Subject: Machine to straighten and cut copper tube from the coil

Hello,

We equip workshops that build heat exchangers for air conditioners and cold rooms. They buy soft copper tube in coils and need straight blanks for bending and brazing. Many still unroll and cut by hand, and chips left in the tube later ruin compressors. We want a machine that straightens the tube and cuts it to length by itself. We expect to sell 120 a year.

Tube is 6.35 to 12.7 mm outside, with walls of 0.3 to 1.0 mm. Changing tooling between sizes is acceptable. The blanks must be free of chips and oil, undented, and straight within 1 mm per metre. Length must hold within 0.5 mm per metre, and the shortest blank is 60 mm. We need a feed of 60 m/min and 900 one-metre blanks an hour. Users run two shifts, about 4 million metres a year, and want three years without a bearing change.

Our decoilers stand on the right and our run-out tables on the left. Both carry the tube 900 mm above the floor and can be shimmed by 5 mm. The machine may be 2,300 mm long and 600 mm deep, and may weigh 450 kg, the limit of the users' lifting gear. Workshops have 380 V three-phase with neutral, 50 Hz, and air at 6 bar. Electrics follow IEC 60204-1. No hand may reach the moving cutting tool, and opening its cover must stop it.

Works cost should stay near 6,000 euros.

The builder is an ordinary machine shop with welding, sheet metal, milling, turning and painting. Foundries, forges, plastics moulders, gear cutters, hardeners, grinders and platers are within reach, as are the usual dealers in drives, pneumatics and standard parts.

Regards

The designer's answer:

## What the tube asks for

The heaviest tube, 12.7 x 1.0, sets the forces. Its plastic section is (12.7³ − 10.7³)/6 = 137 mm³. Annealed copper yields near 60 MPa, so it bends at 8.2 N m. A roller in a row that bends the tube to and fro sees up to 8M/pitch = 8 x 8,200/88 = 750 N. I design for 900 N.

The lightest tube, with a wall of 0.3, sets how gently it may be gripped.

## One line, stop and go

The tube runs right to left: entry rollers, two straightening banks, feeder, measuring wheel, clamp, cutter, clamp.

| Choice | Taken | Rejected, and why |
|---|---|---|
| Cutting | disc blade orbits a still tube, scores it, then the tube is pulled apart | a saw makes chips; turning the tube would turn the coil |
| Timing | tube stops for the cut | a cutter moving with the tube travels 1,000 mm in a 1 s cut at 60 m/min; with 1,980 of machine that breaks the 2,300 limit |
| Feed | two grooved belts | a pair of driven rolls puts the whole grip on one spot of a 0.3 wall |
| Length | separate measuring wheel | a count at the motor includes belt slip |
| Blade feed | air cylinder and cone | a second servo and differential gear cost more, for a motion with one set depth |

## Straightening in two planes

A coil bends the tube in one plane, but handling twists that plane. Seven rollers therefore work sideways and seven up and down. Neighbours stand 45 and 44 mm apart. Each is 50 across, with a groove of radius 6.5, and runs on a 6001 ball bearing.

Each roller sits on a slide moved by a knob, 5 mm in and 3 mm out. A 6.35 tube takes 3.2 of the inward travel and leaves 1.8 for overbending. A pin in the neck of the knob's point lets the knob draw the slide back as well.

Bearing life with a rating near 5.1 kN: (5,100/900)³ = 182 million turns. At 7.6 turns a metre that is 24 million metres, or six years.

## Pushing without dents

The drive pulleys have 18 teeth of 12.7 pitch and move the belt 228.6 mm a turn. 60 m/min is 262 rpm, or 2,625 rpm at the servo through 10:1. The shaft's 22 N m gives 22/0.0364 = 600 N.

At a friction of 0.3 on two belts, that push needs 1,000 N of pressing. Four pairs of rollers share it over 145 mm, 250 N each. Gears of 54 teeth, module 2, turn the two shafts against each other. The 750 W servo hangs under the table, which keeps the depth down.

## Score, then pull

The tube passes through a fixed hollow quill. The head turns round it on two 6005 bearings at about 720 rpm. A cylinder pushes a sleeve 20 mm, and its cone of 0.15 moves the blade in by 3 mm. The edge starts 1.15 clear of a 12.7 tube and can reach 1.85 deep. A nut on the cylinder's rod sets the depth: 1 mm there is 0.15 at the blade. With 570 N on the sleeve and a friction of 0.1 at both the cone and the spindle, the blade gets about 570/0.35 = 1,600 N.

Cutting right through would press the end inward. I leave 5% of the wall. On 1.0 that is π x 10.75 x 0.05 = 1.7 mm², which tears at about 570 N in worked copper. A 63 mm cylinder at 6 bar pushes with 1,680 N and moves the outlet clamp 10 mm.

The outlet dies begin 18 mm from the blade, so a 60 mm blank has 42 mm in them.

## Base, power and guards

The base is welded from 60 x 40 x 3 tube under a 10 mm table. A 30 mm table would add 126 kg and take the machine from 380 to 506 kg. The stations bring their own thick plates where stiffness counts.

Phase to neutral gives 220 V for the servo drive. Air and switchgear have separate bays. A hinged guard with a magnetic switch covers the head.

## Making 120 a year

Castings would need patterns and still be machined on nearly every working face. I use bar, plate, tube and sheet.

| Pieces | Material | Process and what it asks |
|---|---|---|
| Frame, table | S235 | sawn, laser-cut, welded; the stations' holes in the table drilled after welding |
| Doors, hoods, console box | DC01 | laser-cut, folded; reliefs at corners |
| Cutter guard | DC01 | laser-cut, folded; lower edge curled round the hinge pin |
| Bank bodies, roller slides, clamp bases and cheeks | C45 | milled; pocket corners rounded for the cutter |
| Feeder plate, cutter bed | S235 | portal mill; flat plates, with holes square to their faces and edges |
| 16 grooved rollers, guide bushes | 100Cr6 | turned, hardened, ground |
| Quill, spindle, fork rod | 42CrMo4 | turned, ground; quill and fork rod relieved at their shoulders |
| Dies | 42CrMo4 | milled; groove hardened |
| Push sleeve, measuring wheel | 16MnCr5 | turned, case-hardened, ground |
| Feed drive pulleys, head pulley, pressure rollers | aluminium 6061-T6 | turned from toothed bar |
| Blade | high-speed steel M2 | turned, hardened, ground |

Bought: servo with gearbox, cutter motor, cylinders, valves, belts, bearings, encoder, knobs, latches, screen and switchgear.

## Order of assembly

1. Weld, drill and paint the base; fit switchgear and valves.
2. Bolt down the cutter bed with head plate and inlet clamp. Add pull cylinder, head, motor, end shield and outlet clamp.
3. Fit feeder, measuring unit and both banks; align them on a ground bar.
4. Fit console, servo, remaining guards and doors.

## Check against the brief

| Target | Verdict |
|---|---|
| Tube 6.35 to 12.7 | partly missed: 9.52 gets a kit of belts, dies, bushes, a blade 27.2 across and backup rollers of 19.2, which pass each other on pins 20.4 apart. For 6.35 the rollers would be 22.4 across, so it also needs its own cutter disc and cover. Where their pins go is still to be worked out, and the model has none of the parts for either size yet |
| Walls 0.3 to 1.0 | reach met, 1.85 available; dents to be tested, and so is the score in a 0.3 wall, where 5% is only 0.015 mm |
| No chips or oil | no chip-making tool and no coolant; cleanliness to be tested |
| Straight within 1 mm/m | to be tested |
| Length within 0.5 mm/m | to be tested; one pulse is 150/2,000 = 0.075 mm |
| Shortest blank 60 | to be tested, release too: 42 mm lie in the outlet dies, but the cylinder under them presses only 1.5 mm from the blank's end. If the blank tilts or dents there, the rod must press nearer the blade |
| 60 m/min | to be tested: the gearing gives 69 at 3,000 rpm, but the drag of the heaviest tube in the rollers is not known |
| 900 blanks an hour | to be tested; about 1.2 s feed, 2 s blade in and out, 0.3 s clamps and pull = 3.5 s, or 1,030 an hour |
| Three years on bearings | met by calculation for the straightening rollers, 24 million metres against 3 x 4 = 12 million; others to be tested |
| Tube at 900 ± 5 | met: 902 |
| 2,300 x 600 | met with doors and guard shut: 1,980 x 516; the open guard stands out further in front |
| 450 kg | met: 380, estimated |
| 380 V with neutral, 6 bar | met: the cutter motor takes 380 V, the servo drive 220 V, and the cylinders' forces are reckoned at 6 bar |
| IEC 60204-1 | to be tested |
| Cutter out of reach, stops on opening | missed: the switch cuts the motor, but the guard is not locked and the head runs down. Before release it needs a lock that frees the guard only once the head stands still. To be worked out: what senses the standstill, where the bolt meets the guard, and how both are wired |
| 6,000 euros | not costed, the parts list must be priced before release; served by bar and sheet in place of castings, one servo, and air for clamps, pull and blade feed |

Weak spots, all still open:

- Straightening rollers and feed belts are open for setting. Before release their nips need a risk assessment, and a switched cover that keeps hands out until the feed stands still. How it leaves the knobs in reach and lets a new coil be threaded has to be worked out, and so do its hinges, switch and lock. The model still lacks both this cover and the lock on the cutter guard.
- The dies need a friction of 570/(2 x 1,680) = 0.17 to hold the heaviest tube; an oily one may slip. The clamps need larger cylinders, sized on the friction measured with oily tube and checked for dents.
- The 0.05 mm left by the blade is no more than the wall may vary, so depth is set for each coil. That doesn't cover changes within a coil: 0.05 more wall doubles the pull and the friction needed, 0.05 less lets the blade through. The buyer must tell us the tube's wall tolerance; then the web left and the clamps have to be sized for it, down to the 0.3 wall.
- The blade cylinder pushes 95 mm off the head's axis and tilts the fork. The friction this adds is not in the blade's 1,600 N; it has to be worked out, and the fork's bush made longer if it binds.
- About 630 mm of each coil's tail lies between the last belt roller and the blade, and cannot be fed. Whether the buyer can bear that scrap is still to be asked.

design.py (build123d, millimetres) builds the pieces and their assembly, and ends with product, the parts list, where each made piece names the folder of its shop programs. Its other words: bodies: what moves as one, the first standing still; show: about six seconds of the product at work; yearly: how many are made in a year; spec: the ratings, loads, sizes and flows of such a product; tools: tool points with their payload. Part 1 of 7:

FILE: design.py
"""Copper tube straightening and chipless cutting machine.

The tube runs from right to left: entry rollers, horizontal bank, vertical bank, belt feeder,
measuring wheel, inlet clamp, orbital cutter, outlet clamp. The plates of a station have their
origin on the tube line; turned pieces lie along their own Z.
"""

from collections import namedtuple
from functools import cache
from math import acos, asin, atan2, ceil, cos, degrees, hypot, pi, radians, sin, tan

from build123d import *


def both(size, middle=0):
    return middle - size / 2, middle + size / 2


def polar(radius, angle, centre=(0, 0)):
    return centre[0] + radius * cos(radians(angle)), centre[1] + radius * sin(radians(angle))


def bolt_circle(d, count=4, start=45, centre=(0, 0)):
    return [polar(d / 2, start + k * 360 / count, centre) for k in range(count)]


def corners(u, v):
    return [(u[0], v[0]), (u[1], v[0]), (u[1], v[1]), (u[0], v[1])]


def about(centre, points):
    return [(centre[0] + u, centre[1] + v) for u, v in points]


def pulley_size(teeth, toothing):
    return round(teeth * toothing.pitch / pi - 2 * toothing.cord, 1)


def tap_drill(size, pitch=None):
    return ceil(10 * (size - (pitch or PITCH[size])) - 0.1) / 10


# ---------------------------------------------------------------- Sizes

RIGHT, LEFT, BACK, FRONT, UP, DOWN = (1, 0, 0), (-1, 0, 0), (0, 1, 0), (0, -1, 0), (0, 0, 1), (0, 0, -1)
SIDES = (-1, 1)

# The tube and its line
TUBE_D = 12.7
LINE_Y, LINE_Z = 50, 902

# Fits and sheet
PLAY = 0.1  # slides
RUN = 0.04  # shafts in bushes and hubs
TIGHT = 0.03  # press fits
N7, M7, F7 = -0.02, -0.01, 0.03  # ISO 286 holes: tight, light press, sliding on a bought pin
K5, G6 = 0.01, -0.01  # ISO 286 shafts: tight, sliding
UNDERCUT = (0.6, 2)  # beside a ground shoulder: off the diameter, width
LEAD_IN = 0.5
EDGE_BREAK = 0.5  # on plates that a hand meets
CORNER_R = 3.2  # milled pockets
SHEET, BEND_R, RELIEF, CORNER_GAP = 1.5, 1.5, 4, 0.2
THICK_BEND_R = 3  # in sheet of 3

# Standard parts
CAP_HEADS = {3: (5.5, 2.5), 4: (7, 3), 5: (8.5, 4), 6: (10, 5), 8: (13, 6), 10: (16, 8)}  # ISO 4762: head, key
CLEAR = {3: 3.4, 4: 4.5, 5: 5.5, 6: 6.6, 8: 9, 10: 11}  # ISO 273
COUNTERBORE = {4: 8, 5: 10, 6: 11, 8: 15, 10: 18}
PITCH = {3: 0.5, 4: 0.7, 5: 0.8, 6: 1, 8: 1.25, 10: 1.5, 12: 1.75}
NUTS = {4: (7, 3.2), 6: (10, 5.2), 8: (13, 6.8), 10: (16, 8.4), 12: (18, 10.8)}  # ISO 4032: flats, height
WASHERS = {4: (4.3, 9, 0.8), 6: (6.4, 12, 1.6), 8: (8.4, 16, 1.6), 10: (10.5, 20, 2)}  # ISO 7089
LOCK_WASHER = (6.4, 10, 0.9)  # serrated, for M6
STAR_KNOBS, KNOB_SOCKET = {8: (34, 18, 15, 25), 10: (40, 21, 13, 23)}, 12  # star, hub, neck, height; depth of the stud
SHOULDER_SCREWS = {6: (5, 9.5, 10, 4.5, 3), 10: (8, 13, 16, 7, 5), 12: (10, 16, 18, 9, 6)}  # ISO 7379: thread, its length, head, its height, key
BEARINGS = {6001: (12, 28, 8), 6003: (17, 35, 10), 6004: (20, 42, 12), 6005: (25, 47, 12),
            6014: (70, 110, 20), 6201: (12, 32, 10), 6800: (10, 19, 5)}  # ISO 15: bore, outside, width
G18, G14, M5_PORT = (9.73, 0.907), (13.16, 1.337), (5, 0.8)  # ISO 228 ports: diameter, pitch
Key = namedtuple("Key", "width height length depth hub_depth")  # DIN 6885
Toothing = namedtuple("Toothing", "pitch cord depth floor flank")  # timing belts: the cords' height over a pulley, then its groove
H_BELT, HTD_8M, HTD_5M = Toothing(12.7, 0.69, 2.6, 4.2, 20), Toothing(8, 0.69, 3.4, 3.4, 15), Toothing(5, 0.57, 2.1, 2, 15)  # ISO 5294, ISO 13050
Elbow = namedtuple("Elbow", "port thread body rise reach hose needle swivel", defaults=[False])
BIG_THROTTLE, THROTTLE = Elbow(G14, 8, 17, 15, 27, 8, True), Elbow(G18, 6, 13, 13, 24, 8, True)
SWIVEL_THROTTLE = THROTTLE._replace(swivel=True)
BIG_ELBOW, SMALL_ELBOW = Elbow(G14, 8, 15, 12, 22, 8, False), Elbow(M5_PORT, 3.5, 8, 8, 15, 4, False)

# Base
TABLE_L, TABLE_W, TABLE_T, TABLE_Z = 1860, 430, 10, 730
TABLE = TABLE_Z - LINE_Z  # the table's face, from the tube line
FRAME_L, FRAME_W, CABINET_L = 1846, 410, 1430
SECTION_H, SECTION_W, SECTION_WALL, SECTION_R = 60, 40, 3, 4.5  # depth and wall
FRAME_TOP = TABLE_Z - TABLE_T
OPENING_Z = (175, FRAME_TOP - SECTION_H)
OPENING_X = (SECTION_H / 2, CABINET_L / 2 - SECTION_H)
OPENING_W, OPENING_H = OPENING_X[1] - OPENING_X[0], OPENING_Z[1] - OPENING_Z[0]
BAY_X, BAY_Z = sum(OPENING_X) / 2, sum(OPENING_Z) / 2
RAIL_Y, RAIL_Z, SILL_Z = (FRAME_W - SECTION_W) / 2, FRAME_TOP - SECTION_H / 2, OPENING_Z[0] - SECTION_H / 2
LEG_X, CROSS_X, INSIDE_W = (CABINET_L - SECTION_H) / 2, (CABINET_L - SECTION_W) / 2, FRAME_W - 2 * SECTION_W
QUARTERS = [(sx, sy) for sy in SIDES for sx in SIDES]
FOOT_L, FOOT_W, FOOT_T, FOOT_OUT, ANCHOR_X = 98, 66, 8, 6, 43
GUSSET_T, GUSSET_Y = 5, FRAME_W / 2 - 4.5
SKIN_IN = 5  # welded panels lie this far behind the tubes' faces
WALL_X, BACK_Y = CABINET_L / 2 - SKIN_IN, FRAME_W / 2 - SKIN_IN
SPARE_HOLES = ([(x, y) for x in (-868, -474, 40, 446, 868) for y in (-171, -156, 170, 185)]
               + [(x, y) for x in (-668, -218, 243, 668) for y in both(356)])  # M6, for accessories
PARTITION_HOLE, WALL_HOLE_D, SIGNAL_HOLE, SIGNAL_HOLE_D = (60, 120), 50, (143, 205), 32  # y and height over the bay's middle

# Doors
DOOR_W, DOOR_H, DOOR_D, DOOR_Y, DOOR_Z = 616, 477, 20, -218, 419.5
DOOR_RIM = 10  # folded in along the long edges
HINGE_X, HINGE_D, SLEEVE_D, KNUCKLE_L, HINGE_PIN_D, HINGE_PIN_L = 657, 13, 14, 33, 8, 22
HINGE_LEAF_X, HINGE_LEAF_T = (-2, 18), 2
HINGE_Y = -FRAME_W / 2 - HINGE_LEAF_T - HINGE_D / 2
HINGES = [(side * HINGE_X, HINGE_Y, z) for side in SIDES for z in (266, 571)]
DOOR_X, DOOR_SWING = HINGE_X - SLEEVE_D / 2 - DOOR_W / 2, 181
SEAL_W, SEAL_T, SEAL_SQUEEZE = 10, 8, 2.5  # foam on a ledge all round the opening, pressed by the door's edge
DOOR_STOP_W, DOOR_STOP_T, DOOR_STOP_Y = 22, 3, DOOR_Y + DOOR_D + SEAL_T - SEAL_SQUEEZE
LATCH_X, LATCH_BEZEL, LATCH_CUTOUT = 78, (25, 82, 3), (21, 52)
LATCH_SPINDLE, LATCH_BUTTON, LATCH_STUDS, LATCH_SQUARE = 10, -15, [(0, -34), (0, 34)], 6
CAM_DEPTH, CAM_T, CAM_W, CAM_HUB_D, CAM_REACH = DOOR_STOP_Y + DOOR_STOP_T - DOOR_Y, 3, 15, 30, LATCH_X - OPENING_X[0] - 8
CAM_FLAT, CAM_WING, CAM_RAMP = CAM_W + 2, (18, 15), 15  # two wings draw the door onto its seal

# Straightener banks. A bank's X runs along the tube, its Z along the axles into the body, its +Y to the row of four.
Bank = namedtuple("Bank", "name x depth pitch length edges screw_y studs seam")
SHORT_STUD, LONG_STUD = 50, 60
FLAT_BANK = Bank("horizontal", 730, DOWN, 90, 340, (-60, 60), -48, (SHORT_STUD, SHORT_STUD), None)
UPRIGHT_BANK = Bank("vertical", 369.5, BACK, 88, 314, (-67, 73), -57, (SHORT_STUD, LONG_STUD), -31)
BANK_ROLLERS = 7
ROLLER_D, ROLLER_W, ROLLER_ROOT, ROLLER_GROOVE_R, ROLLER_EYE = 50, 24, 42, 6.5, 20
ROLLER_OFFSET = (ROLLER_ROOT + TUBE_D) / 2
ROLLER_BEARING, ROLLER_CIRCLIP = 6001, (24, 29.4, 1.2)  # DIN 472 28
AXLE_D, AXLE_L, SPACER_D = 12, 25, 16
BODY_Z, BACKING_Z = (20, 42), (42, 57)
REAR_SCREW_Y, REAR_THREAD = (-15, 46), 16
SLIDE_W, SLIDE_L, SLIDE_R, SLIDE_Z, AXLE_SLOT_W = 30, 36, 4.5, (25, BODY_Z[1]), 18
SLIDE_IN, SLIDE_OUT, ADJUSTER_Z = 5, 3, sum(SLIDE_Z) / 2
POINT_D, POINT_L, NECK_D, NECK_L, POINT_SINK = 6, 7.5, 5.4, 3, 10  # DIN 6332 thrust point M8
POINT_Y, SLIDE_PIN = SLIDE_L / 2 - POINT_SINK, (2.5, 16)  # the pin lies in the point's neck, so the knob also draws its slide back
SLIDE_PIN_AT = ((NECK_D + SLIDE_PIN[0] + RUN) / 2, POINT_Y + 5.4)
BANK_PLATE_X = (-173, 252)
BANK_LEG_T, BANK_LEG_X, BANK_LEG_SCREW_Y = 15, (-165.5, 212.5), (-35, 35)
BANK_FOOT_W, BANK_FOOT_T, BANK_FOOT_HOLES = 40, 12, [(21.5, -45), (21.5, 45)]
BANK_LEG_H = -TABLE - BACKING_Z[1] - BANK_FOOT_T
BANK_FOOT_BOLTS = [(FLAT_BANK.x + leg - side * x, LINE_Y + y) for side, leg in zip(SIDES, BANK_LEG_X) for x, y in BANK_FOOT_HOLES]
BACK_PLATE_X = (-190, FLAT_BANK.x + BANK_PLATE_X[0] - UPRIGHT_BANK.x)
BACK_LUG_W, BACK_LUG_END, BACK_LUG_SCREW = 22, 114, (102, sum(BACKING_Z) / 2)
BACK_SPARE_HOLES = [(side * 167, -39) for side in SIDES]  # M8, for accessories
LINK_X, LINK_H, LINK_T, LINK_SCREW_X, LINK_SCREW_Z = (120, 208), 48, 12, (134, 194), (-13, 13)
ENTRY_X, ENTRY_OFFSET, ENTRY_POST_W, ENTRY_POST_TOP = 1007, ROLLER_OFFSET + PLAY, 40, 46
ENTRY_POST_X = FLAT_BANK.x + BANK_PLATE_X[1] - ENTRY_X
ENTRY_SCREWS = [(y, -sum(BACKING_Z) / 2) for y in both(11, sum(BODY_Z) / 2)]
GUIDE_X, GUIDE_T, GUIDE_W, GUIDE_TOP, GUIDE_SCREW_Y = 181, 18, 50, 22, (-16, 16)
BUSH_D, BUSH_L, BUSH_BORE = 20, 22, 13.5

# Belt feeder, from its middle on the tube line
FEEDER_X = -50
FEEDER_PLATE_X, FEEDER_PLATE_Y, FEEDER_TOP = (-213, 199), (32, BACKING_Z[1]), 112
FEEDER_T = FEEDER_PLATE_Y[1] - FEEDER_PLATE_Y[0]
FEEDER_FOOT_W, FEEDER_FOOT_Y, FEEDER_FOOT_T = 45, (10, 90), 18
FEEDER_FOOT_X = (FEEDER_PLATE_X[0] + FEEDER_FOOT_W / 2, FEEDER_PLATE_X[1] - FEEDER_FOOT_W / 2)
FEEDER_BOLT_Y, FEEDER_FOOT_SCREWS = (21, 75), [(x, sum(FEEDER_PLATE_Y) / 2) for x in (-11, 11)]
FEEDER_BOLTS = [(FEEDER_X + x, LINE_Y + y) for x in FEEDER_FOOT_X for y in FEEDER_BOLT_Y]
CLEAT_X, CLEAT_SIZE, CLEAT_SCREW_Z, CLEAT_BOLT_Y = (-50, 50), (25, 55, 42), 27, 45
CLEAT_BOLTS = [(FEEDER_X + x, LINE_Y + FEEDER_PLATE_Y[1] + CLEAT_BOLT_Y) for x in CLEAT_X]
PULLEY_TEETH, PRESSURE_TEETH = 18, 10
PULLEY_D, PRESSURE_D = pulley_size(PULLEY_TEETH, H_BELT), pulley_size(PRESSURE_TEETH, H_BELT)
PULLEY_X, PULLEY_Z, PULLEY_W, PULLEY_TRACK = 146, 54, 40, 34
FLANGE_D, FLANGE_BORE, FLANGE_T, IDLER_D, IDLER_EYE = 77, 60, 2, 84, 30
IDLER_TRACK_D = round(PULLEY_D - 2 * (H_BELT.depth - 2 * PLAY), 1)  # plain: the belt runs on the tips of its teeth
BELT_W, BELT_T, BELT_CROWN = 32, 8, 106
PRESSURE_PITCH, PRESSURE_Z = 48.5, 30.3
PRESSURE_X = [(k - 1.5) * PRESSURE_PITCH for k in range(4)]
PRESSURE_PIN, PRESSURE_BUSH, PRESSURE_RECESS = (10, 30), (10, 14, 25), 17
CARRIER_Y, CARRIER_W, CARRIER_NEAR, CARRIER_TOP, CARRIER_SCREW_Z = (18, FEEDER_PLATE_Y[0]), 170, 18, 46, -61
CARRIER_CROWN, CARRIER_SHOULDER = 127, 39
SHOE_W, SHOE_Z, SHOE_FLANGE, SHOE_SCREWS = 24, (12, CARRIER_TOP), (50, 8), [(-5.5, 33), (5.5, 33)]
SPRING_D, SPRING_WIRE, SPRING_L, SPRING_COILS, SPRING_SEAT = 10, 1.2, 25, 8, 8  # free length 38
SHOE_SLOT_Z, SHOE_SLOT_R, PRESSURE_RANGE, PRESSURE_STUD = (SHOE_Z[0] + SPRING_SEAT - SPRING_L, 91), 6.5, (-6, 2), 100
IDLER_BEARING, IDLER_SHANK, IDLER_TAKE_UP, IDLER_WASHER = 6003, 16, 12, (13, 35, 5)
DRIVE_CAP, IDLER_CAP, CAP_THREAD = (54, 4), (29, 4), 14
IDLER_RELIEF = (9.4, (FEEDER_PLATE_Y[1] - 2, FEEDER_PLATE_Y[1] + 2))  # DIN 76

# Feed drive
SHAFT_D, SHAFT_COLLAR, SHAFT_EYE, SHAFT_BEARING, SHAFT_KEY = 20, 26, 36, 6004, Key(6, 6, 20, 3.5, 2.8)
GEAR_HUB_Y, GEAR_Y, BEARING_PLATE_Y, DRIVE_PULLEY_Y = 51, (58, 68), (69, 84), (85, 111)  # the servo's belt runs outside the bearings, and comes off backward
SHAFT_BEARING_Y, SERVO_BELT_Y = (36, BEARING_PLATE_Y[0]), sum(DRIVE_PULLEY_Y) / 2
SHAFT_JOURNALS = [(start, y + BEARINGS[SHAFT_BEARING][2]) for start, y in zip((LEAD_IN - PULLEY_W / 2, GEAR_HUB_Y), SHAFT_BEARING_Y)]
GEAR_MODULE, GEAR_BACKLASH, GEAR_HUB_D, GEAR_KEY, GEAR_KEY_Y = 2, 0.15, 36, SHAFT_KEY._replace(length=14), 61
GEAR_TEETH = 2 * PULLEY_Z // GEAR_MODULE
PULLEY_PHASE = -90 / GEAR_TEETH  # grooves from the keyway: with the gears in mesh, the two belts run tooth over tooth
PILLARS, PILLAR_D, PILLAR_SPIGOT = [(-200, 0), (-72, 70), (-72, -70)], 20, (14, 3)
SERVO_PULLEY_TEETH, SERVO_CENTRES, SERVO_LEAN, SERVO_BELT = 24, 264, 10, (20, 2.6)  # belt 720: width, back
SERVO_PULLEY_D = pulley_size(SERVO_PULLEY_TEETH, HTD_8M)
SERVO_AT = polar(SERVO_CENTRES, SERVO_LEAN - 90, (-PULLEY_X, -PULLEY_Z))
SERVO_PLATE_Y, SERVO_PLATE_SIZE, SERVO_SLOTS = (68, 76), (140, 110), corners(both(110), both(70))
GEARBOX_SPIGOT, GEARBOX_SCREWS, GEARBOX_SHAFT_L, GEARBOX_KEY_Z = 60, bolt_circle(70), 40, 28  # planetary 80
SERVO_OUTLET_X, SERVO_OUTLET_Z = -52, (-173, -212)  # power and encoder leads
HANGER_W, HANGER_T = 30, 10
BELT_WINDOW = ((-215, -133), (135, 161))
SERVO_HOOD_W, SERVO_HOOD_Y, SERVO_HOOD_TOP = 146, (SERVO_PLATE_Y[1] + 0.5, INSIDE_W / 2 - LINE_Y - 0.5), 130  # top: over the servo's axis
HANGER_X, HANGER_END = [x for x, y in SERVO_SLOTS if y < 0], SERVO_PLATE_SIZE[1] / 2
SERVO_HOOD = (SERVO_HOOD_W, SERVO_HOOD_TOP + HANGER_END + SHEET, SERVO_HOOD_Y[1] - SERVO_HOOD_Y[0])
SERVO_HOOD_SCREWS = [(x, SERVO_HOOD_Y[1] - SERVO_PLATE_Y[1] - HANGER_T / 2) for x in HANGER_X]
SERVO_TAKE_UP, SHIELD_SCREW_Y, WELD_ROOM = 12, -90, 6
GAP_STRIP_X, GAP_STRIP_H, GAP_STRIP_SCREWS = (-167, -64), 38, [(x, TABLE + 29) for x in (-150, -80)]
COVER_X, COVER_Y, COVER_TOP, COVER_TAB, COVER_SCREW_Y = (-218, -34), (FEEDER_PLATE_Y[1] + 0.5, 133), 114, 16, 105
COVER_SCREWS = [(x + side * 9, COVER_SCREW_Y) for side, x in zip(SIDES, COVER_X)]
COVER_BOLTS = [(FEEDER_X + x, LINE_Y + y) for x, y in COVER_SCREWS]

# Measuring unit, from its wheels' upright on the tube line
GAUGE_X = -300
GAUGE_FRAME_X, GAUGE_Y, GAUGE_FRAME_Z = (-47, 54), (16, FEEDER_PLATE_Y[0]), (-69, 86)
GAUGE_T, GAUGE_MIDDLE = GAUGE_Y[1] - GAUGE_Y[0], sum(GAUGE_Y) / 2
GAUGE_WINDOW_W, GAUGE_WINDOW_Z, GAUGE_SCREWS = 62, (-57, 78), [(45, 52), (45, -42)]
GAUGE_ROD_D, GAUGE_ROD_X, GAUGE_ROD_L, GAUGE_ROD_FLOAT, GAUGE_GRUB_Z = 6, (-25, 25), 155, 0.2, -63
WHEEL_D, WHEEL_W = 47.75, 14  # 150 round
WHEEL_Z, WHEEL_BLOCK_Z, WHEEL_STUD, WHEEL_BEARING = -(WHEEL_D + TUBE_D) / 2, (-52, -9), 40, 6800
WHEEL_EYE, WHEEL_RECESS, WHEEL_THREAD, WHEEL_WASHER = 16, (22, 36, 1.5), 11, (6.4, 17, 3)  # DIN 6340
WHEEL_HUB_Y, WHEEL_GRUB_Y, WHEEL_CIRCLIP = 14, 10.5, (9.6, 12.8, 1)  # DIN 471 10
PINCH_Z, PINCH_BLOCK_Z, PINCH_RANGE, PINCH_BEARING = 28.5, (6, 46), (-20, 10), 6201
WHEEL_RANGE = (-3, PINCH_BLOCK_Z[0] - WHEEL_BLOCK_Z[1])
PEN_D, PEN_L, PEN_NOSE, PEN_ROD, PEN_PISTON_Z, PEN_PORT_Z = 12, 80, 8, 4, 40, (11, 74)
REDUCER_W, REDUCER_Z, REDUCER_KNOB_Z = 15, (8, 31), (37, 51)  # sets the pinch force; heights over the feeder's plate
REDUCER_PORT_Y, REDUCER_PORT_Z, REDUCER_SCREW_Z = 13, (14, 25), (-7, -19)
EXIT_GUIDE_X, EXIT_GUIDE_Y, EXIT_GUIDE_Z, EXIT_GUIDE_SCREW_Z = (35, 54), (-13, GAUGE_Y[0]), (-32, 15), (-15, -26)
ENCODER_D, ENCODER_L, ENCODER_SHAFT, ENCODER_SPIGOT, ENCODER_SCREWS = 38, 35, 6, 20, bolt_circle(30, 3, 90)
ENCODER_PLATE_Y, ENCODER_PILLARS, COUPLING_Y = (65, 68), [(-17, -16), (17, 16)], (38, 60)

# Cutter bed and clamps. A clamp's origin is on the tube line; its air ports are toward +X.
CUTTER_X, CUTTER_W, CUTTER_T = (-930, -385), 204, 20
BED = TABLE + CUTTER_T
HEAD_X, HEAD_PLATE_T, HEAD_PLATE_SCREW_Y = -565, 20, (-55, 0, 55)
CUTTER_BOLTS = [(x, LINE_Y + side * y) for x, y in ((-527.5, 28), (-600, 62)) for side in SIDES] + [(-670, LINE_Y + side * 62) for side in SIDES]
CLAMP_X, CLAMP_L, CLAMP_SEAM, CLAMP_TOP = (-447.5, -832.5), 125, -89, 14
CHEEK_SCREWS, CHEEK_PINS, CHEEK_PIN = corners(both(80), both(116)), corners(both(108), both(160)), (6, 20)
DIE_W, DIE_WING_W, DIE_WING_T, DIE_SCREWS = 50, 86, 10, corners(both(80), both(68))
DIE_PINS, DIE_PIN, DIE_LIFT, DIE_H = [(-50, -16), (50, 16)], (8, 36), 6, 20
DIE_LEDGE, DIE_GAP, DIE_MOUTH, TUNNEL_W, TUNNEL_ROOF = CLAMP_TOP - DIE_WING_T, 0.3, 1.5, 78, -DIE_LIFT - DIE_H
CLAMP_GUIDE_T, CLAMP_GUIDE_H, CLAMP_GUIDE_SCREWS, CLAMP_GRUB_L, NOZZLE_L = 16, 44, [(y, -10) for y in both(68)], 16, 36
COMPACT_W, COMPACT_L, COMPACT_ROD, COMPACT_TIP, COMPACT_THREAD = 75.5, 59, 20, 67, 16  # ISO 21287 size 63, stroke 10
COMPACT_SCREWS, COMPACT_PORT_Z, COMPACT_SINK, COMPACT_REED = corners(both(56.5), both(56.5)), (8, 51), 6, (-40, -18, 28)
COMPACT_X, COMPACT_SEAT, COMPACT_PISTON_Z, ROD_STUD_OUT = 22, TUNNEL_ROOF - COMPACT_TIP, 15, 11  # the outlet's stands near the blade, under the shortest blank
WAY_D, WAY_Y, WAY_Z, WAY_SOCKET, WAY_THREAD, WAY_BUSH = 20, (-85, 85), -136, 30, 18, (20, 23, 25)
WIPER_D, WIPER_W = 26, 4
END_BAR_T, END_BAR_H, END_BAR_SCREW_Y, PULL_STOP_Z = 24, 46, (-55, 55), -120  # no finger fits between bar and carriage
WAY_L = CLAMP_X[0] - CLAMP_L / 2 + WAY_SOCKET - 1 - CUTTER_X[0] - END_BAR_T
PULL_STROKE, PULL_Z, PULL_BRACKET, PULL_BRACKET_SCREW_Y = 10, -113, (20, 110, 78), (-45, 45)
PULL_X = CLAMP_X[1] + CLAMP_L / 2 + COMPACT_TIP
PULL_HOSE_HOLES, PULL_HOSE_HOLE_D, PULL_HOSE_LEAN = [(x, LINE_Y + COMPACT_W / 2 + THROTTLE.rise) for x in (-727, PULL_X - COMPACT_PORT_Z[1])], 14, (20, 0)
SENSOR_HOLES, SENSOR_HOLE_D = [(-527.5, -2), (-635, 5)], 16
HOSE_SLEEVES, HOSE_SLEEVE_D, HOSE_SLEEVE_L = [(-451, -91), (-856, -96)], 38, 46
TABLE_GROMMET, TABLE_GROMMET_D = (-364, 146), 32

# Orbital head. Z runs with the tube from the head plate's left face, X is up, Y is back.
QUILL_BEARING, QUILL_BEARING_Z, QUILL_BORE, QUILL_SPIGOT, QUILL_SCREWS = 6005, (14, 120), 14, 36, bolt_circle(56)
QUILL_NUT_Z, QUILL_NUT_L, QUILL_END, QUILL_SINK = QUILL_BEARING_Z[1] + BEARINGS[QUILL_BEARING][2], 9, 143, 9
QUILL_MOUTH, QUILL_FLANGE, QUILL_RELIEF = (-18, -4), (70, 10), (22.7, (QUILL_NUT_Z - 2, QUILL_NUT_Z + 1))
SPINDLE_D, SPINDLE_SEAT, SPINDLE_BORE, SPINDLE_FLANGE_T, SPINDLE_KEY, SPINDLE_KEY_Z = 56, 54, 41, 10, Key(8, 7, 40, 4, 3.3), 100
SPINDLE_KEYSEAT, SLEEVE_KEYWAY = (SPINDLE_KEY._replace(width=SPINDLE_KEY.width + fit) for fit in (-TIGHT, PLAY))  # P9, and sliding
HEAD_PULLEY_TEETH, MOTOR_PULLEY_TEETH, HEAD_BELT = 56, 30, (15, 1.7)  # belt 560: width, back
HEAD_PULLEY_D, MOTOR_PULLEY_D = pulley_size(HEAD_PULLEY_TEETH, HTD_5M), pulley_size(MOTOR_PULLEY_TEETH, HTD_5M)
HEAD_PULLEY_Z, HEAD_HUB_END, HEAD_GRUB_Z, MOTOR_GRUB_Z = (13, 33), 45, 39, 8
DISC_D, DISC_Z, DISC_COVER_T, DISC_SCREWS = 76, (150, 180), 3, bolt_circle(64)
BLADE_D, BLADE_W, BLADE_X, BLADE_PIN, BLADE_EDGE, BLADE_BOSS = 24, 6, 19.5, (6, 16), 30, 11
PIN_OUT, BACKUP_THREAD = 10, 11  # a pin's head over the slide or the cover; its shoulder goes on into a seat, with the thread under that
BLADE_SLIDE_PLAY, BACKUP_PLAY = 0.08, 0.15  # along the tube, a side
BLADE_SLIDE_X, BLADE_SLIDE_W, BLADE_SLIDE_Z = (13, 34), 26, (164, DISC_Z[1])
BLADE_Z, BUTTON_Z, BUTTON_X, BUTTON_R, BUTTON_SHANK = DISC_Z[1] + PIN_OUT - BLADE_W / 2, sum(BLADE_SLIDE_Z) / 2, 37, 6, (8, 7)
BLADE_SPRING, BLADE_SPRING_X, BLADE_SPRING_Y = (0.6, 5, 15, 10), 9.5, (-7, 7)  # wire, outside, length, coils; free length 20
BACKUP_D, BACKUP_LEAD_IN = 16, 1
BACKUPS = [polar((TUBE_D + BACKUP_D) / 2 + PLAY, angle) for angle in (135, 225)]
CONE, FORK_STROKE, SLEEVE_Z, SLEEVE_WEB, COLLAR_D, BELL_D = 0.15, 20, (62, 175), (111, 119), 80, 98
NIPPLE_AT, NIPPLE_THREAD = (-COLLAR_D / 2 + 1, 0, 102), 5.5
FORK_BEARING, FORK_Z, FORK_D, FORK_LIP, RETAINER_T, RETAINER_SCREWS = 6014, (63, 88), 134, 102, 3, bolt_circle(122, 4, 0)
FORK_BEARING_Z, SLEEVE_CIRCLIP = FORK_Z[1] - BEARINGS[FORK_BEARING][2], (67, 80, 2.5)  # DIN 471 70
FORK_ROD_AT, FORK_ROD_D, FORK_ROD_L, FORK_ROD_RELIEF, FORK_BUSH = (10, -86), 16, 115, (9.4, (-4, 0)), (16, 22, 25)
PUSH_ROD_D, PUSH_ROD_THREAD, PUSH_ROD_SCREW, PUSH_ROD_TOMMY_Z, TOMMY_D = 20, (12, 26, 1.25), (8, 12), 44, 5

# Blade feed cylinder (ISO 15552 size 40) and cutter motor (IEC 63 B14)
RAM_AT, (RAM_CAP, RAM_CAP_L), RAM_L, RAM_ROD, RAM_SPIGOT, RAM_NOSE = (64, -70), (54, 33), 105 + FORK_STROKE, 16, 35, (30, 54)
RAM_SCREWS, RAM_PORT_Z, RAM_PORT_DIP, RAM_BOSS_END = corners(both(38), both(38)), (-22, -104), (15, 40), -131
RAM_BAND_Z, RAM_REED = -62, (28, 5.5, -78)
MOTOR_CENTRES, MOTOR_ANGLE, MOTOR_SPIGOT, MOTOR_SHAFT, MOTOR_SCREWS = 171.2, 94, 60, (11, 23), bolt_circle(75)
MOTOR_AT = polar(MOTOR_CENTRES, MOTOR_ANGLE)
MOTOR_PLATE_T, MOTOR_PLATE_SLOTS, MOTOR_KEY, MOTOR_GLAND = 8, [(-55, 82), (55, 82)], Key(4, 4, 16, 2.5, 1.8), (69, -55, -66)

# Cutter guard
GUARD_X, GUARD_FRONT, GUARD_TOP, GUARD_BACK, GUARD_TAIL = (-760, -543), -113, 98, (84, 236), 72
GUARD_T, GUARD_PIN_D, GUARD_CURL_R, GUARD_SWING = 2, 6, 3.15, 93.2
LUG_W, LUG_H, LUG_GAP, LUG_SOCKET, LUG_SCREW_Y, LUG_TAIL = 10, 11, 0.5, 7.5, 8.5, 13.5  # the lugs carry the curl's line on to its ends
GUARD_PIVOT = (GUARD_FRONT - GUARD_CURL_R, TABLE + LUG_H / 2)
GUARD_NOTCH = (LUG_W + LUG_GAP, LUG_H / 2 + LUG_GAP)
LUG_X = [x - side * LUG_W / 2 for side, x in zip(SIDES, GUARD_X)]
LUG_BOLTS = [(x, LINE_Y + GUARD_PIVOT[0] + LUG_SCREW_Y) for x in LUG_X]
MAGNET_AT, GUARD_SWITCH_AT, GUARD_SWITCH_SCREW_Y, GUARD_SWITCH_T, GUARD_LEAD_HOLE = (-573, -58), (79, -23), (-11, 11), 13, 14

# Rear guard and end shield; from the head plate's left face on the tube line
REAR_GUARD_X, REAR_GUARD_Z, REAR_GUARD_TONGUE = (-203, -MOTOR_PLATE_T - 1), (TABLE + 2, 92), -74
REAR_GUARD_SCREWS = [(-180, TABLE + CUTTER_T / 2), (-20, TABLE + CUTTER_T / 2), (HEAD_PLATE_T / 2, -86)]  # two in the bed, one in the head plate
BELT_HOOD, BELT_HOOD_Z = (90, 106, 32), -11
END_SHIELD_X, END_SHIELD_Y, END_SHIELD_TOP, END_SHIELD_LIP = REAR_GUARD_X[0] - 0.5, (-CUTTER_W / 2, CUTTER_W / 2 - 0.5), 94, 28
END_SHIELD_T, END_SHIELD_FOOT_Y, END_SHIELD_ARCH, END_SHIELD_EYE, WAY_NOTCH = 3, (58, 74), -35, 16, WAY_D + 2
END_SHIELD_SCREWS = [(END_SHIELD_X + 18, y) for y in both(132)]
KEY_PORT_H, PORT_COVER_W, PORT_COVER_Z, PORT_COVER_T, PORT_SCREW_Z = 32, 26, (CLAMP_TOP + 2, 72), 5, 62  # a key reaches the blade's pin over the outlet clamp

# Console. The panel's X is right, Y up, Z toward the operator.
POST_X, POST_Y, POST_W, POST_WALL = 312, 165, 50, 2.5
POST_FOOT_W, POST_FOOT_T, POST_WINDOW, POST_WINDOW_Y = 90, 8, (40, 20), -11
POST_BOLTS = corners(both(68, POST_X), both(68, POST_Y))
PANEL_W, PANEL_H, PANEL_T, PANEL_LEAN, PANEL_EDGE = 320, 275, 2, 15, (55, 1051)  # edge: y and z of the lower front edge
CONSOLE_D, CONSOLE_RIM, CONSOLE_RIM_T, CONSOLE_FLOOR_D = 150, 16, 4, 138
CONSOLE_HOLE_D, CONSOLE_HOLE_Z = 40, CONSOLE_D - (POST_Y - PANEL_EDGE[0]) / cos(radians(PANEL_LEAN))  # over the post
PANEL_SCREWS = [(x, y) for x in (-153.5, 0, 153.5) for y in both(262)]
SCREEN_AT, SCREEN_BEZEL, SCREEN_CUTOUT, SCREEN_GLASS, SCREEN_RISE = (-21, 20), (200, 147, 5), (192, 138), (154, 87), 5
SCREEN_CLIP_X, DEVICE_HOLE, DEVICE_THREAD = (-60, 60), 22.5, 22  # IEC 60947-5-1 size 22
DEVICE_ROW = [(-93 + 68 * k, -81) for k in range(4)]
BUTTONS_AT, SELECTORS_AT = DEVICE_ROW[::3], DEVICE_ROW[1:3]
STOP_AT, LAMP_AT = (DEVICE_ROW[3][0], -21), (DEVICE_ROW[3][0], 38)
CONTACT_BLOCK, ISOLATOR_BLOCK, SCREEN_DEPTH, SCREEN_SOCKETS = (30, 40, 48), (50, 56, 70), 36, [(50, -40), (-20, 30)]  # supply, RS-485

# Switchgear and valves. A mounting plate's X is right, Y up, Z toward the door.
Device = namedtuple("Device", "x rail width height depth poles")
BOSS_D, BOSS_L, MOUNT_T = 16, 18.5, 4
SWITCH_PLATE, VALVE_PLATE, VALVE_PLATE_AT, MOUNT_EDGE = (570, 460), (300, 180), (-480, 400), 15
DIN_L, DIN_X, DIN_Y, DIN_H, DIN_SCREW_X = 380, -60, (200, 50, -125), 7.5, (-180, 180)  # EN 60715 rail 35 x 7.5
DUCT_W, DUCT_H, DUCT_WALL, DUCT_BEAD, DUCT_Y, DUCT_SLOTS, SLOT_PITCH, SLOT_W = 30, 45, 1.5, 0.6, (138, -38, -212), 18, 20, 8  # a duct lies under each rail
RISER_AT = (DIN_X + (DIN_L + DUCT_W) / 2, DUCT_Y[1])
DUCTS = [*[(DIN_X, y, 0) for y in DUCT_Y], (*RISER_AT, 90)]
SIGNAL_TERMINALS, POWER_TERMINALS = Device(-80, 0, 239.2, 48, 46, 46), Device(90, 0, 74.4, 48, 46, 12)
CONTROLLER, SAFETY_RELAY, SUPPLY = Device(-110, 1, 175, 90, 75, 18), Device(20, 1, 45, 99, 114, 6), Device(90, 1, 40, 90, 100, 3)
MOTOR_BREAKER, SERVO_BREAKER, CONTROL_BREAKER = Device(-190, 2, 54, 82, 70, 3), Device(-140, 2, 36, 82, 70, 2), Device(-100, 2, 36, 82, 70, 2)
SERVO_CONTACTOR, MOTOR_CONTACTOR, OVERLOAD = Device(-41, 2, 45, 77, 86, 5), Device(19, 2, 45, 77, 86, 5), Device(79, 2, 45, 70, 80, 5)
SHOULDER, TERMINAL_EDGE, POWER_LEVEL, SIGNAL_LEVEL = 0.7, 6, 16, 33
AMPLIFIER_AT, AMPLIFIER_SIZE, AMPLIFIER_SCREWS = (215, 70), (70, 160, 150), [(0, -88), (0, 88)]
AMPLIFIER_SOCKETS, SOCKET_H = [(-22, (-50, -20)), (2, (-10, 40)), (2, (-60, -28)), (-22, (0, 30))], 10  # motor, control, encoder, mains
ISLAND_AT, ISLAND_SCREWS, VALVE_PITCH, VALVE_PORT_Y, VALVE_TOP = (40, 0), [(-68, 0), (68, 0)], 23, (-10, 10), 72
DUMP_AT, DUMP_SCREWS, DUMP_W, DUMP_PORT, AIR_LEVEL, ISLAND_INLET = (-95, -60), [(-12, 20), (12, -20)], 40, 40, 13, (-87, 20)
ISLAND_LEAD, DUMP_LEAD, FAN_DEPTH, CORD_D = (0, 90, 43), (0, 14, 66), 45, 8.8
REGULATOR_Y, REGULATOR_Z, REGULATOR_SCREWS, REGULATOR_W, REGULATOR_OUT = -105, 442, [(-18, 40), (18, 40)], 40, 40
AIR_HOLE, AIR_HOLE_D, HOSE_HOLE = (REGULATOR_Y - REGULATOR_W / 2 - BIG_ELBOW.rise, REGULATOR_Z - BAY_Z), 20, (0, 160)
ISOLATOR_AT, GLAND_AT, GLAND_D, FAN_AT, VENT_AT, FAN_CUTOUT = (-90, 190), (100, -190), 20, (-70, -140), (60, 140), 92

# Cable tie mounts and earth studs
TIE_MOUNT_W, TIE_MOUNT_H, TIE_MOUNT_Z, TIE_MOUNT_X = 19, 7, 675, (-384, -362, -340)
TRUNK_Z, TRUNK_X, TRUNK_D = BAY_Z + SIGNAL_HOLE[1], (-480, -300, -150), 17
STUD_L, STUD_COLLAR, RING_T, STUD_Y, STUD_Z, BOND_X, BOND_Y, BOND_Z = 14, (14, 2), 1, -130, (470, 510), 610, -178, (450, 350)


# ---------------------------------------------------------------- Features

def at(point, z=UP, x=None):
    """A place: the piece's origin at point, its Z and X along the given ways."""
    return Location(Plane(tuple(point), x_dir=x or (BACK if abs(z[0]) == 1 else RIGHT), z_dir=z))


def spot(place, x=0, y=0, z=0):
    """A point of a placed piece, in the machine's frame."""
    return tuple(round(c, 4) for c in (place * Pos(x, y, z)).position)


def heading(place, way):
    """A direction of a placed piece, in the machine's frame."""
    return tuple(round(c, 6) for c in (place * Pos(way)).position - place.position)


def on(axis, level, points):
    """Points of a face across an axis (X: y, z; Y: x, z; Z: x, y), in space."""
    return [{"X": (level, u, v), "Y": (u, level, v), "Z": (u, v, level)}[axis] for u, v in points]


def across(axis, level):
    return {"X": Plane.YZ.offset(level), "Y": Plane.XZ.offset(-level), "Z": Plane.XY.offset(level)}[axis]


def push(sketch, axis, span, mode=Mode.ADD):
    extrude(sketch.sketch, span[1] - span[0], dir={"X": RIGHT, "Y": BACK, "Z": UP}[axis], mode=mode)


def prism(axis, outline, span, radius=0, mode=Mode.ADD):
    """An outline across an axis, extruded over a span of that axis."""
    with BuildSketch(across(axis, span[0])) as sketch:
        Polygon(*outline, align=None)
        if radius:
            fillet(sketch.vertices(), radius)
    push(sketch, axis, span, mode)


def block(x, y, z, mode=Mode.ADD):
    prism("Z", corners(sorted(x), sorted(y)), sorted(z), mode=mode)


def pocket(axis, u, v, span, radius=CORNER_R):
    prism(axis, corners(sorted(u), sorted(v)), span, radius, Mode.SUBTRACT)


def slots(axis, points, width, travel, span, angle=0):
    with BuildSketch(across(axis, span[0])) as sketch:
        with Locations(*points):
            SlotCenterToCenter(travel, width, rotation=angle)
    push(sketch, axis, span, Mode.SUBTRACT)


def bosses(points, way, d, length, mode=Mode.ADD):
    with Locations(*[at(point, way) for point in points]):
        Cylinder(d / 2, length, align=(Align.CENTER, Align.CENTER, Align.MIN), mode=mode)


def holes(points, way, d, depth):
    """Drilled, reamed or tapped holes; a thread is drawn at its major diameter."""
    bosses(points, way, d, depth, Mode.SUBTRACT)


def blind_threads(points, way, size, depth, pitch=None):
    """Tapped to a depth; the core is drilled two pitches further."""
    pitch = pitch or PITCH[size]
    holes(points, way, size, depth)
    holes(points, way, tap_drill(size, pitch), depth + 2 * pitch)


def dowel_holes(points, way, pin, fit):
    """Reamed for half of a pin; the pilot is drilled further."""
    d, length = pin
    holes(points, way, d + fit, length / 2 + 1)
    holes(points, way, d - 0.2, length / 2 + 3)


def sunk_holes(points, way, size, depth, sink=None):
    """Clearance holes, counterbored for ISO 4762 heads."""
    holes(points, way, CLEAR[size], depth)
    holes(points, way, COUNTERBORE[size], sink or size + 1)


def revolved(profile, mode=Mode.ADD):
    """A closed profile of (radius, z), turned about Z."""
    with BuildSketch(Plane.XZ) as sketch:
        Polygon(*profile, align=None)
    revolve(sketch.sketch, Axis.Z, mode=mode)


def turned(start, *steps, bore=0, edge=LEAD_IN):
    """A stepped round along Z from start; each step is (diameter, end). The ends are chamfered."""
    outside, z = [], start
    for d, end in steps:
        outside += [(d / 2, z), (d / 2, end)]
        z = end
    if edge:
        first, last = outside[0][0], outside[-1][0]
        outside = [(first - edge, start), (first, start + edge), *outside[1:-1], (last, z - edge), (last - edge, z)]
    revolved([(bore / 2, start), *outside, (bore / 2, z)])


def bored(d, span):
    holes([(0, 0, span[0])], UP, d, span[1] - span[0])


def hexagon(flats, span, mode=Mode.ADD):
    prism("Z", bolt_circle(flats / cos(radians(30)), 6, 0), span, mode=mode)


def folded(axis, path, span, thickness=SHEET, radius=BEND_R):
    """Sheet bent along a path of its middle line, over a span of the bends' axis."""
    with BuildSketch(across(axis, span[0])) as sketch:
        with BuildLine():
            FilletPolyline(*path, radius=radius + thickness / 2)
        trace(line_width=thickness)
    push(sketch, axis, span)


def tray(width, height, depth, rim=0):
    """A pan with its outer face on z = 0 and four flanges folded up; they close the corners above a relief. Those along X may have a rim."""
    for axis, size, other in (("Y", width, height), ("X", height, width)):
        a, b = both(size - SHEET)
        folded(axis, [(a, depth), (a, SHEET / 2), (b, SHEET / 2), (b, depth)], both(other - 2 * (SHEET + BEND_R)))
        for wall in (a, b):
            prism(axis, corners(both(SHEET, wall), (RELIEF, depth)), both(other - 2 * (SHEET + CORNER_GAP)))
    for side in SIDES if rim else ():
        wall, top = side * (height - SHEET) / 2, depth - SHEET / 2
        block(both(width - 2 * SHEET), both(SHEET, wall), (depth - RELIEF, depth), Mode.SUBTRACT)
        folded("X", [(wall, RELIEF), (wall, top), (side * (height / 2 - rim), top)], both(width - 2 * (SHEET + CORNER_GAP)))


def hood(width, height, depth):
    """A pan with three flanges; its open edge lies on y = 0."""
    tray(width, 2 * height, depth)
    block(both(width), (0, height), (0, depth), Mode.SUBTRACT)


def box_tube(width, height, wall, radius, span, axis="Z"):
    prism(axis, corners(both(width), both(height)), span, radius)
    pocket(axis, both(width - 2 * wall), both(height - 2 * wall), span, radius - wall)


def tooth_outline(toothing, play=0):
    """A pulley's groove, or with play the belt's tooth in it; +X points out of the pulley."""
    over = 1
    root, floor = 2 * play - toothing.depth, toothing.floor / 2 - play
    mouth = floor + (over - root) * tan(radians(toothing.flank))
    Polygon((root, -floor), (over, -mouth), (over, mouth), (root, floor), align=None)


def belt_grooves(teeth, toothing, span, phase=0):
    with BuildSketch(across("Z", span[0])) as sketch:
        with PolarLocations(pulley_size(teeth, toothing) / 2, teeth, phase):
            tooth_outline(toothing)
    push(sketch, "Z", span, Mode.SUBTRACT)


def tooth_places(cords, toothing, first):
    """Where a belt's teeth stand: evenly along the closed, anticlockwise line of its cords, from a point of that line."""
    count, start = round(cords.length / toothing.pitch), cords.param_at_point(first)
    stations = [(cords @ u, cords % u) for u in ((start + k / count) % 1 for k in range(count))]
    return [Pos(point) * Rot(Z=degrees(atan2(-way.X, way.Y))) * Pos(X=-toothing.cord) for point, way in stations]


def belt_teeth(places, toothing, width):
    with BuildSketch(across("Z", -width / 2)) as sketch:
        with Locations(*places):
            tooth_outline(toothing, PLAY)
    push(sketch, "Z", both(width))


def keyway(d, key, span):
    """DIN 6885 keyway in a hub, toward +X."""
    block((0, d / 2 + key.hub_depth), both(key.width), span, Mode.SUBTRACT)


def keyseats(d, key, middles):
    """DIN 6885 keyseats in a shaft, toward +X."""
    slots("X", [(0, z) for z in middles], key.width, key.length - key.width, (d / 2 - key.depth, d), 90)


# ---------------------------------------------------------------- Standard parts

@cache
def cap_screw(size, length):
    head, key = CAP_HEADS[size]
    with BuildPart() as part:
        turned(-length, (size, 0), (head, size), edge=size / 12)
        hexagon(key, (0.45 * size, size), Mode.SUBTRACT)
    return part.part


@cache
def button_screw(size, length):
    head, height = 1.9 * size, 0.55 * size
    with BuildPart() as part:
        with BuildSketch(Plane.XZ):
            with BuildLine():
                Polyline((0.2 * head, height), (0, height), (0, -length), (size / 2, -length), (size / 2, 0), (head / 2, 0), (head / 2, 0.15 * height))
                RadiusArc((0.2 * head, height), (head / 2, 0.15 * height), 0.6 * head)
            make_face()
        revolve(axis=Axis.Z)
        hexagon(0.6 * size, (0.4 * height, height), Mode.SUBTRACT)
    return part.part


@cache
def set_screw(size, length):
    with BuildPart() as part:
        turned(-length, (size, 0))
        hexagon(size / 2, (-0.4 * size, 0), Mode.SUBTRACT)
    return part.part


@cache
def shoulder_screw(d, length):
    thread, thread_length, head, height, key = SHOULDER_SCREWS[d]
    with BuildPart() as part:
        turned(-length - thread_length, (thread, -length), (d - RUN / 2, 0), (head - 1.2, 0.5), (head, height))
        hexagon(key, (0.45 * height, height), Mode.SUBTRACT)
    return part.part


@cache
def nut(size):
    flats, height = NUTS[size]
    edge = 0.06 * flats
    with BuildPart() as part:
        hexagon(flats, (0, height))
        revolved([(size / 2, 0), (0.49 * flats, 0), (0.6 * flats, edge), (0.6 * flats, height - edge), (0.49 * flats, height), (size / 2, height)], Mode.INTERSECT)
    return part.part


@cache
def ring(bore, outside, length):
    """A washer, bush or spacer, standing on z = 0."""
    with BuildPart() as part:
        with BuildSketch():
            Circle(outside / 2)
            Circle(bore / 2, mode=Mode.SUBTRACT)
        extrude(amount=length)
    return part.part


@cache
def circlip(bore, outside, length):
    with BuildPart() as part:
        turned(0, (outside, length), bore=bore, edge=0)
        block((0, outside), both(0.2 * bore), (0, length), Mode.SUBTRACT)
    return part.part


@cache
def dowel(d, length):
    with BuildPart() as part:
        turned(0, (d, length), edge=d / 10)
    return part.part


def plain_bush(bore, outside, length):
    return ring(bore + RUN, outside + TIGHT, length)


def washer(size):
    return ring(*WASHERS[size])


def inner_ring(number):
    bore, outside, width = BEARINGS[number]
    return ring(bore, bore + 0.32 * (outside - bore), width)


def outer_ring(number):
    bore, outside, width = BEARINGS[number]
    return ring(bore + 0.32 * (outside - bore) + 0.6, outside, width)


@cache
def parallel_key(key):
    """Lies along Z, its underside on x = 0."""
    with BuildPart() as part:
        with BuildSketch(Plane.YZ):
            SlotOverall(key.length, key.width, rotation=90)
        extrude(amount=key.height)
    return part.part


@cache
def star_knob(size):
    """Five lobes; it stands on z = 0, moulded round the end of its stud."""
    star, hub, neck, height = STAR_KNOBS[size]
    with BuildPart() as part:
        with BuildSketch(Plane.XY.offset(neck)) as lobes:
            Circle(star / 2)
            with PolarLocations(0.62 * star, 5, 90):
                Circle(0.24 * star, mode=Mode.SUBTRACT)
            fillet(lobes.vertices(), 3)
        extrude(amount=height - neck)
        fillet(part.edges().group_by(Axis.Z)[-1], 2)
        revolved([(0, 0), (hub / 2 - 1, 0), (hub / 2, neck - 3), (hub / 2 + 2, neck), (0, neck)])
        bored(size, (0, KNOB_SOCKET))
    return part.part


@cache
def knob_stud(size, length, pointed=False):
    """Points to -Z, and ends plain or in a thrust point."""
    point = [(POINT_D, POINT_L - NECK_L - length), (NECK_D, POINT_L - length)] if pointed else []
    with BuildPart() as part:
        turned(-length, *point, (size, KNOB_SOCKET))
    return part.part


def belt_line(first, second, centre, height):
    """A closed line at a height over two pulleys, the first at the origin."""
    a, b, toward = first / 2 + height, second / 2 + height, degrees(atan2(centre[1], centre[0]))
    leave = degrees(acos((a - b) / hypot(*centre)))
    near, far = [polar(a, toward + angle) for angle in (leave, 180, -leave)], [polar(b, toward + angle, centre) for angle in (-leave, 0, leave)]
    with BuildLine(mode=Mode.PRIVATE) as line:
        ThreePointArc(*near)
        Line(near[-1], far[0])
        ThreePointArc(*far)
        Line(far[-1], near[0])
    return line.wire()


def drive_belt_teeth(toothing, first, second, centre):
    """They are counted from the first pulley's groove on the X axis, on the side away from the second."""
    groove = polar(first / 2 + toothing.cord, 180 if centre[0] > 0 else 0)
    return tooth_places(belt_line(first, second, centre, toothing.cord), toothing, groove)


def drive_belt(toothing, first, second, centre, width, back):
    outside, inside = (belt_line(first, second, centre, height) for height in (back, 0))
    teeth = drive_belt_teeth(toothing, first, second, centre)
    with BuildPart() as part:
        extrude(Face(outside, [inside]), width / 2, both=True)
        belt_teeth(teeth, toothing, width)
    return part.part


@cache
def coil_spring(wire, outside, length, coils):
    """As fitted, with ground ends; it stands on z = 0."""
    with BuildPart() as part:
        with BuildLine():
            helix = Helix(length / coils, length, (outside - wire) / 2)
        with BuildSketch(Plane(helix @ 0, z_dir=helix % 0)):
            Circle(wire / 2)
        sweep(is_frenet=True)
        block(both(2 * outside), both(2 * outside), (0, length), Mode.INTERSECT)
    return part.part


def hose_seat(kind):
    """Where the hose leaves an elbow: toward +X, or from a swivel toward +Z."""
    return ((kind.body + 2, 0, kind.rise + kind.reach), UP) if kind.swivel else ((kind.reach, 0, kind.rise), RIGHT)

@cache
def elbow(kind):
    """Push-in elbow; its thread points to -Z."""
    seat, _ = hose_seat(kind)
    with BuildPart() as part:
        turned(-kind.thread, (kind.port[0], 0), (kind.body, kind.rise + kind.body / 2 + 1))
        hexagon(kind.body + 1, (0, 0.3 * kind.rise))
        bosses([(0, 0, kind.rise)], RIGHT, kind.body - 1, seat[0])
        if kind.swivel:
            bosses([seat], DOWN, kind.body, kind.reach + kind.body / 2)
            holes([seat], DOWN, 0.6 * kind.hose, kind.reach + 0.4 * kind.hose)
        holes([seat], DOWN if kind.swivel else LEFT, kind.hose, kind.reach / 2)
        holes([(0, 0, kind.rise)], RIGHT, 0.5 * kind.hose, seat[0])
        bored(0.6 * kind.hose, (-kind.thread, kind.rise + 0.4 * kind.hose))
        if kind.needle:
            top = kind.rise + kind.body / 2
            turned(top, (4, top + 6), (9, top + 10))
    return part.part


@cache
def grommet(hole, wall):
    """Rubber, for a wall from z = 0 down."""
    with BuildPart() as part:
        turned(-wall - 2, (hole + 3, -wall), (hole, 0), (hole + 7, 2.5), bore=hole - 4)
    return part.part


# ---------------------------------------------------------------- Base and doors

def mitred_rail(length):
    """Lies along X; its outer face looks to -Y."""
    with BuildPart() as part:
        box_tube(SECTION_W, SECTION_H, SECTION_WALL, SECTION_R, both(length), "X")
        for side in SIDES:
            end, (outer, inner) = side * length / 2, both(SECTION_W)
            prism("Z", [(end, outer), (end, inner), (end - side * SECTION_W, inner)], both(SECTION_H), mode=Mode.SUBTRACT)
    return part.part


@cache
def frame_tube(length):
    with BuildPart() as part:
        box_tube(SECTION_H, SECTION_W, SECTION_WALL, SECTION_R, (0, length))
    return part.part


def make_long_rail():
    return mitred_rail(FRAME_L)


def make_end_rail():
    return mitred_rail(FRAME_W)


def make_leg():
    return frame_tube(OPENING_Z[1] - FOOT_T)


def make_sill():
    return frame_tube(2 * OPENING_X[1])


def make_centre_post():
    return frame_tube(OPENING_H)


def make_cross_rail():
    return frame_tube(INSIDE_W)


@cache
def make_foot():
    with BuildPart() as part:
        prism("Z", corners(both(FOOT_L, FOOT_OUT), both(FOOT_W)), (0, FOOT_T), 2)
        holes([(ANCHOR_X, 0, 0)], UP, CLEAR[10], FOOT_T)
    return part.part


@cache
def make_table_gusset():
    reach, tip, depth, land = 201, 14, 101, 11
    with BuildPart() as part:
        prism("Y", [(0, 0), (0, -depth), (land, -depth), (reach, -tip), (reach, 0)], both(GUSSET_T))
    return part.part


@cache
def make_foot_gusset():
    reach, depth, land = 47, 80, 5
    with BuildPart() as part:
        prism("Y", [(0, 0), (0, -depth), (land, -depth), (reach, 0)], both(GUSSET_T))
    return part.part


def make_table():
    """Its face is z = 0."""
    through = (-TABLE_T, 0)
    with BuildPart() as part:
        prism("Z", corners(both(TABLE_L), both(TABLE_W)), through, 2)
        chamfer(part.edges().filter_by(Axis.Z, reverse=True), EDGE_BREAK)
        holes(on("Z", 0, SPARE_HOLES), DOWN, 6, TABLE_T)
        for size, points in ((8, BANK_FOOT_BOLTS + POST_BOLTS + CLEAT_BOLTS), (10, FEEDER_BOLTS + CUTTER_BOLTS), (5, COVER_BOLTS)):
            holes(on("Z", 0, points), DOWN, size, TABLE_T)
        holes(on("Z", 0, LUG_BOLTS), DOWN, CLEAR[5], TABLE_T)
        holes(on("Z", 0, HOSE_SLEEVES), DOWN, HOSE_SLEEVE_D, TABLE_T)
        holes(on("Z", 0, PULL_HOSE_HOLES), DOWN, PULL_HOSE_HOLE_D, TABLE_T)
        holes(on("Z", 0, SENSOR_HOLES), DOWN, SENSOR_HOLE_D, TABLE_T)
        holes(on("Z", 0, [TABLE_GROMMET]), DOWN, TABLE_GROMMET_D, TABLE_T)
        pocket("Z", *BELT_WINDOW, through, 6)
        pocket("Z", both(POST_WINDOW[0], POST_X), both(POST_WINDOW[1], POST_Y + POST_WINDOW_Y), through, 6)
    return part.part


def wall_panel(*openings, windows=()):
    """A sheet across the cabinet; openings are (diameter, places as y and height over the middle)."""
    with BuildPart() as part:
        block(both(INSIDE_W), both(OPENING_H), (0, SHEET))
        for d, points in openings:
            holes(on("Z", 0, points), UP, d, SHEET)
        for y, z in windows:
            block(both(FAN_CUTOUT, y), both(FAN_CUTOUT, z), (0, SHEET), Mode.SUBTRACT)
    return part.part
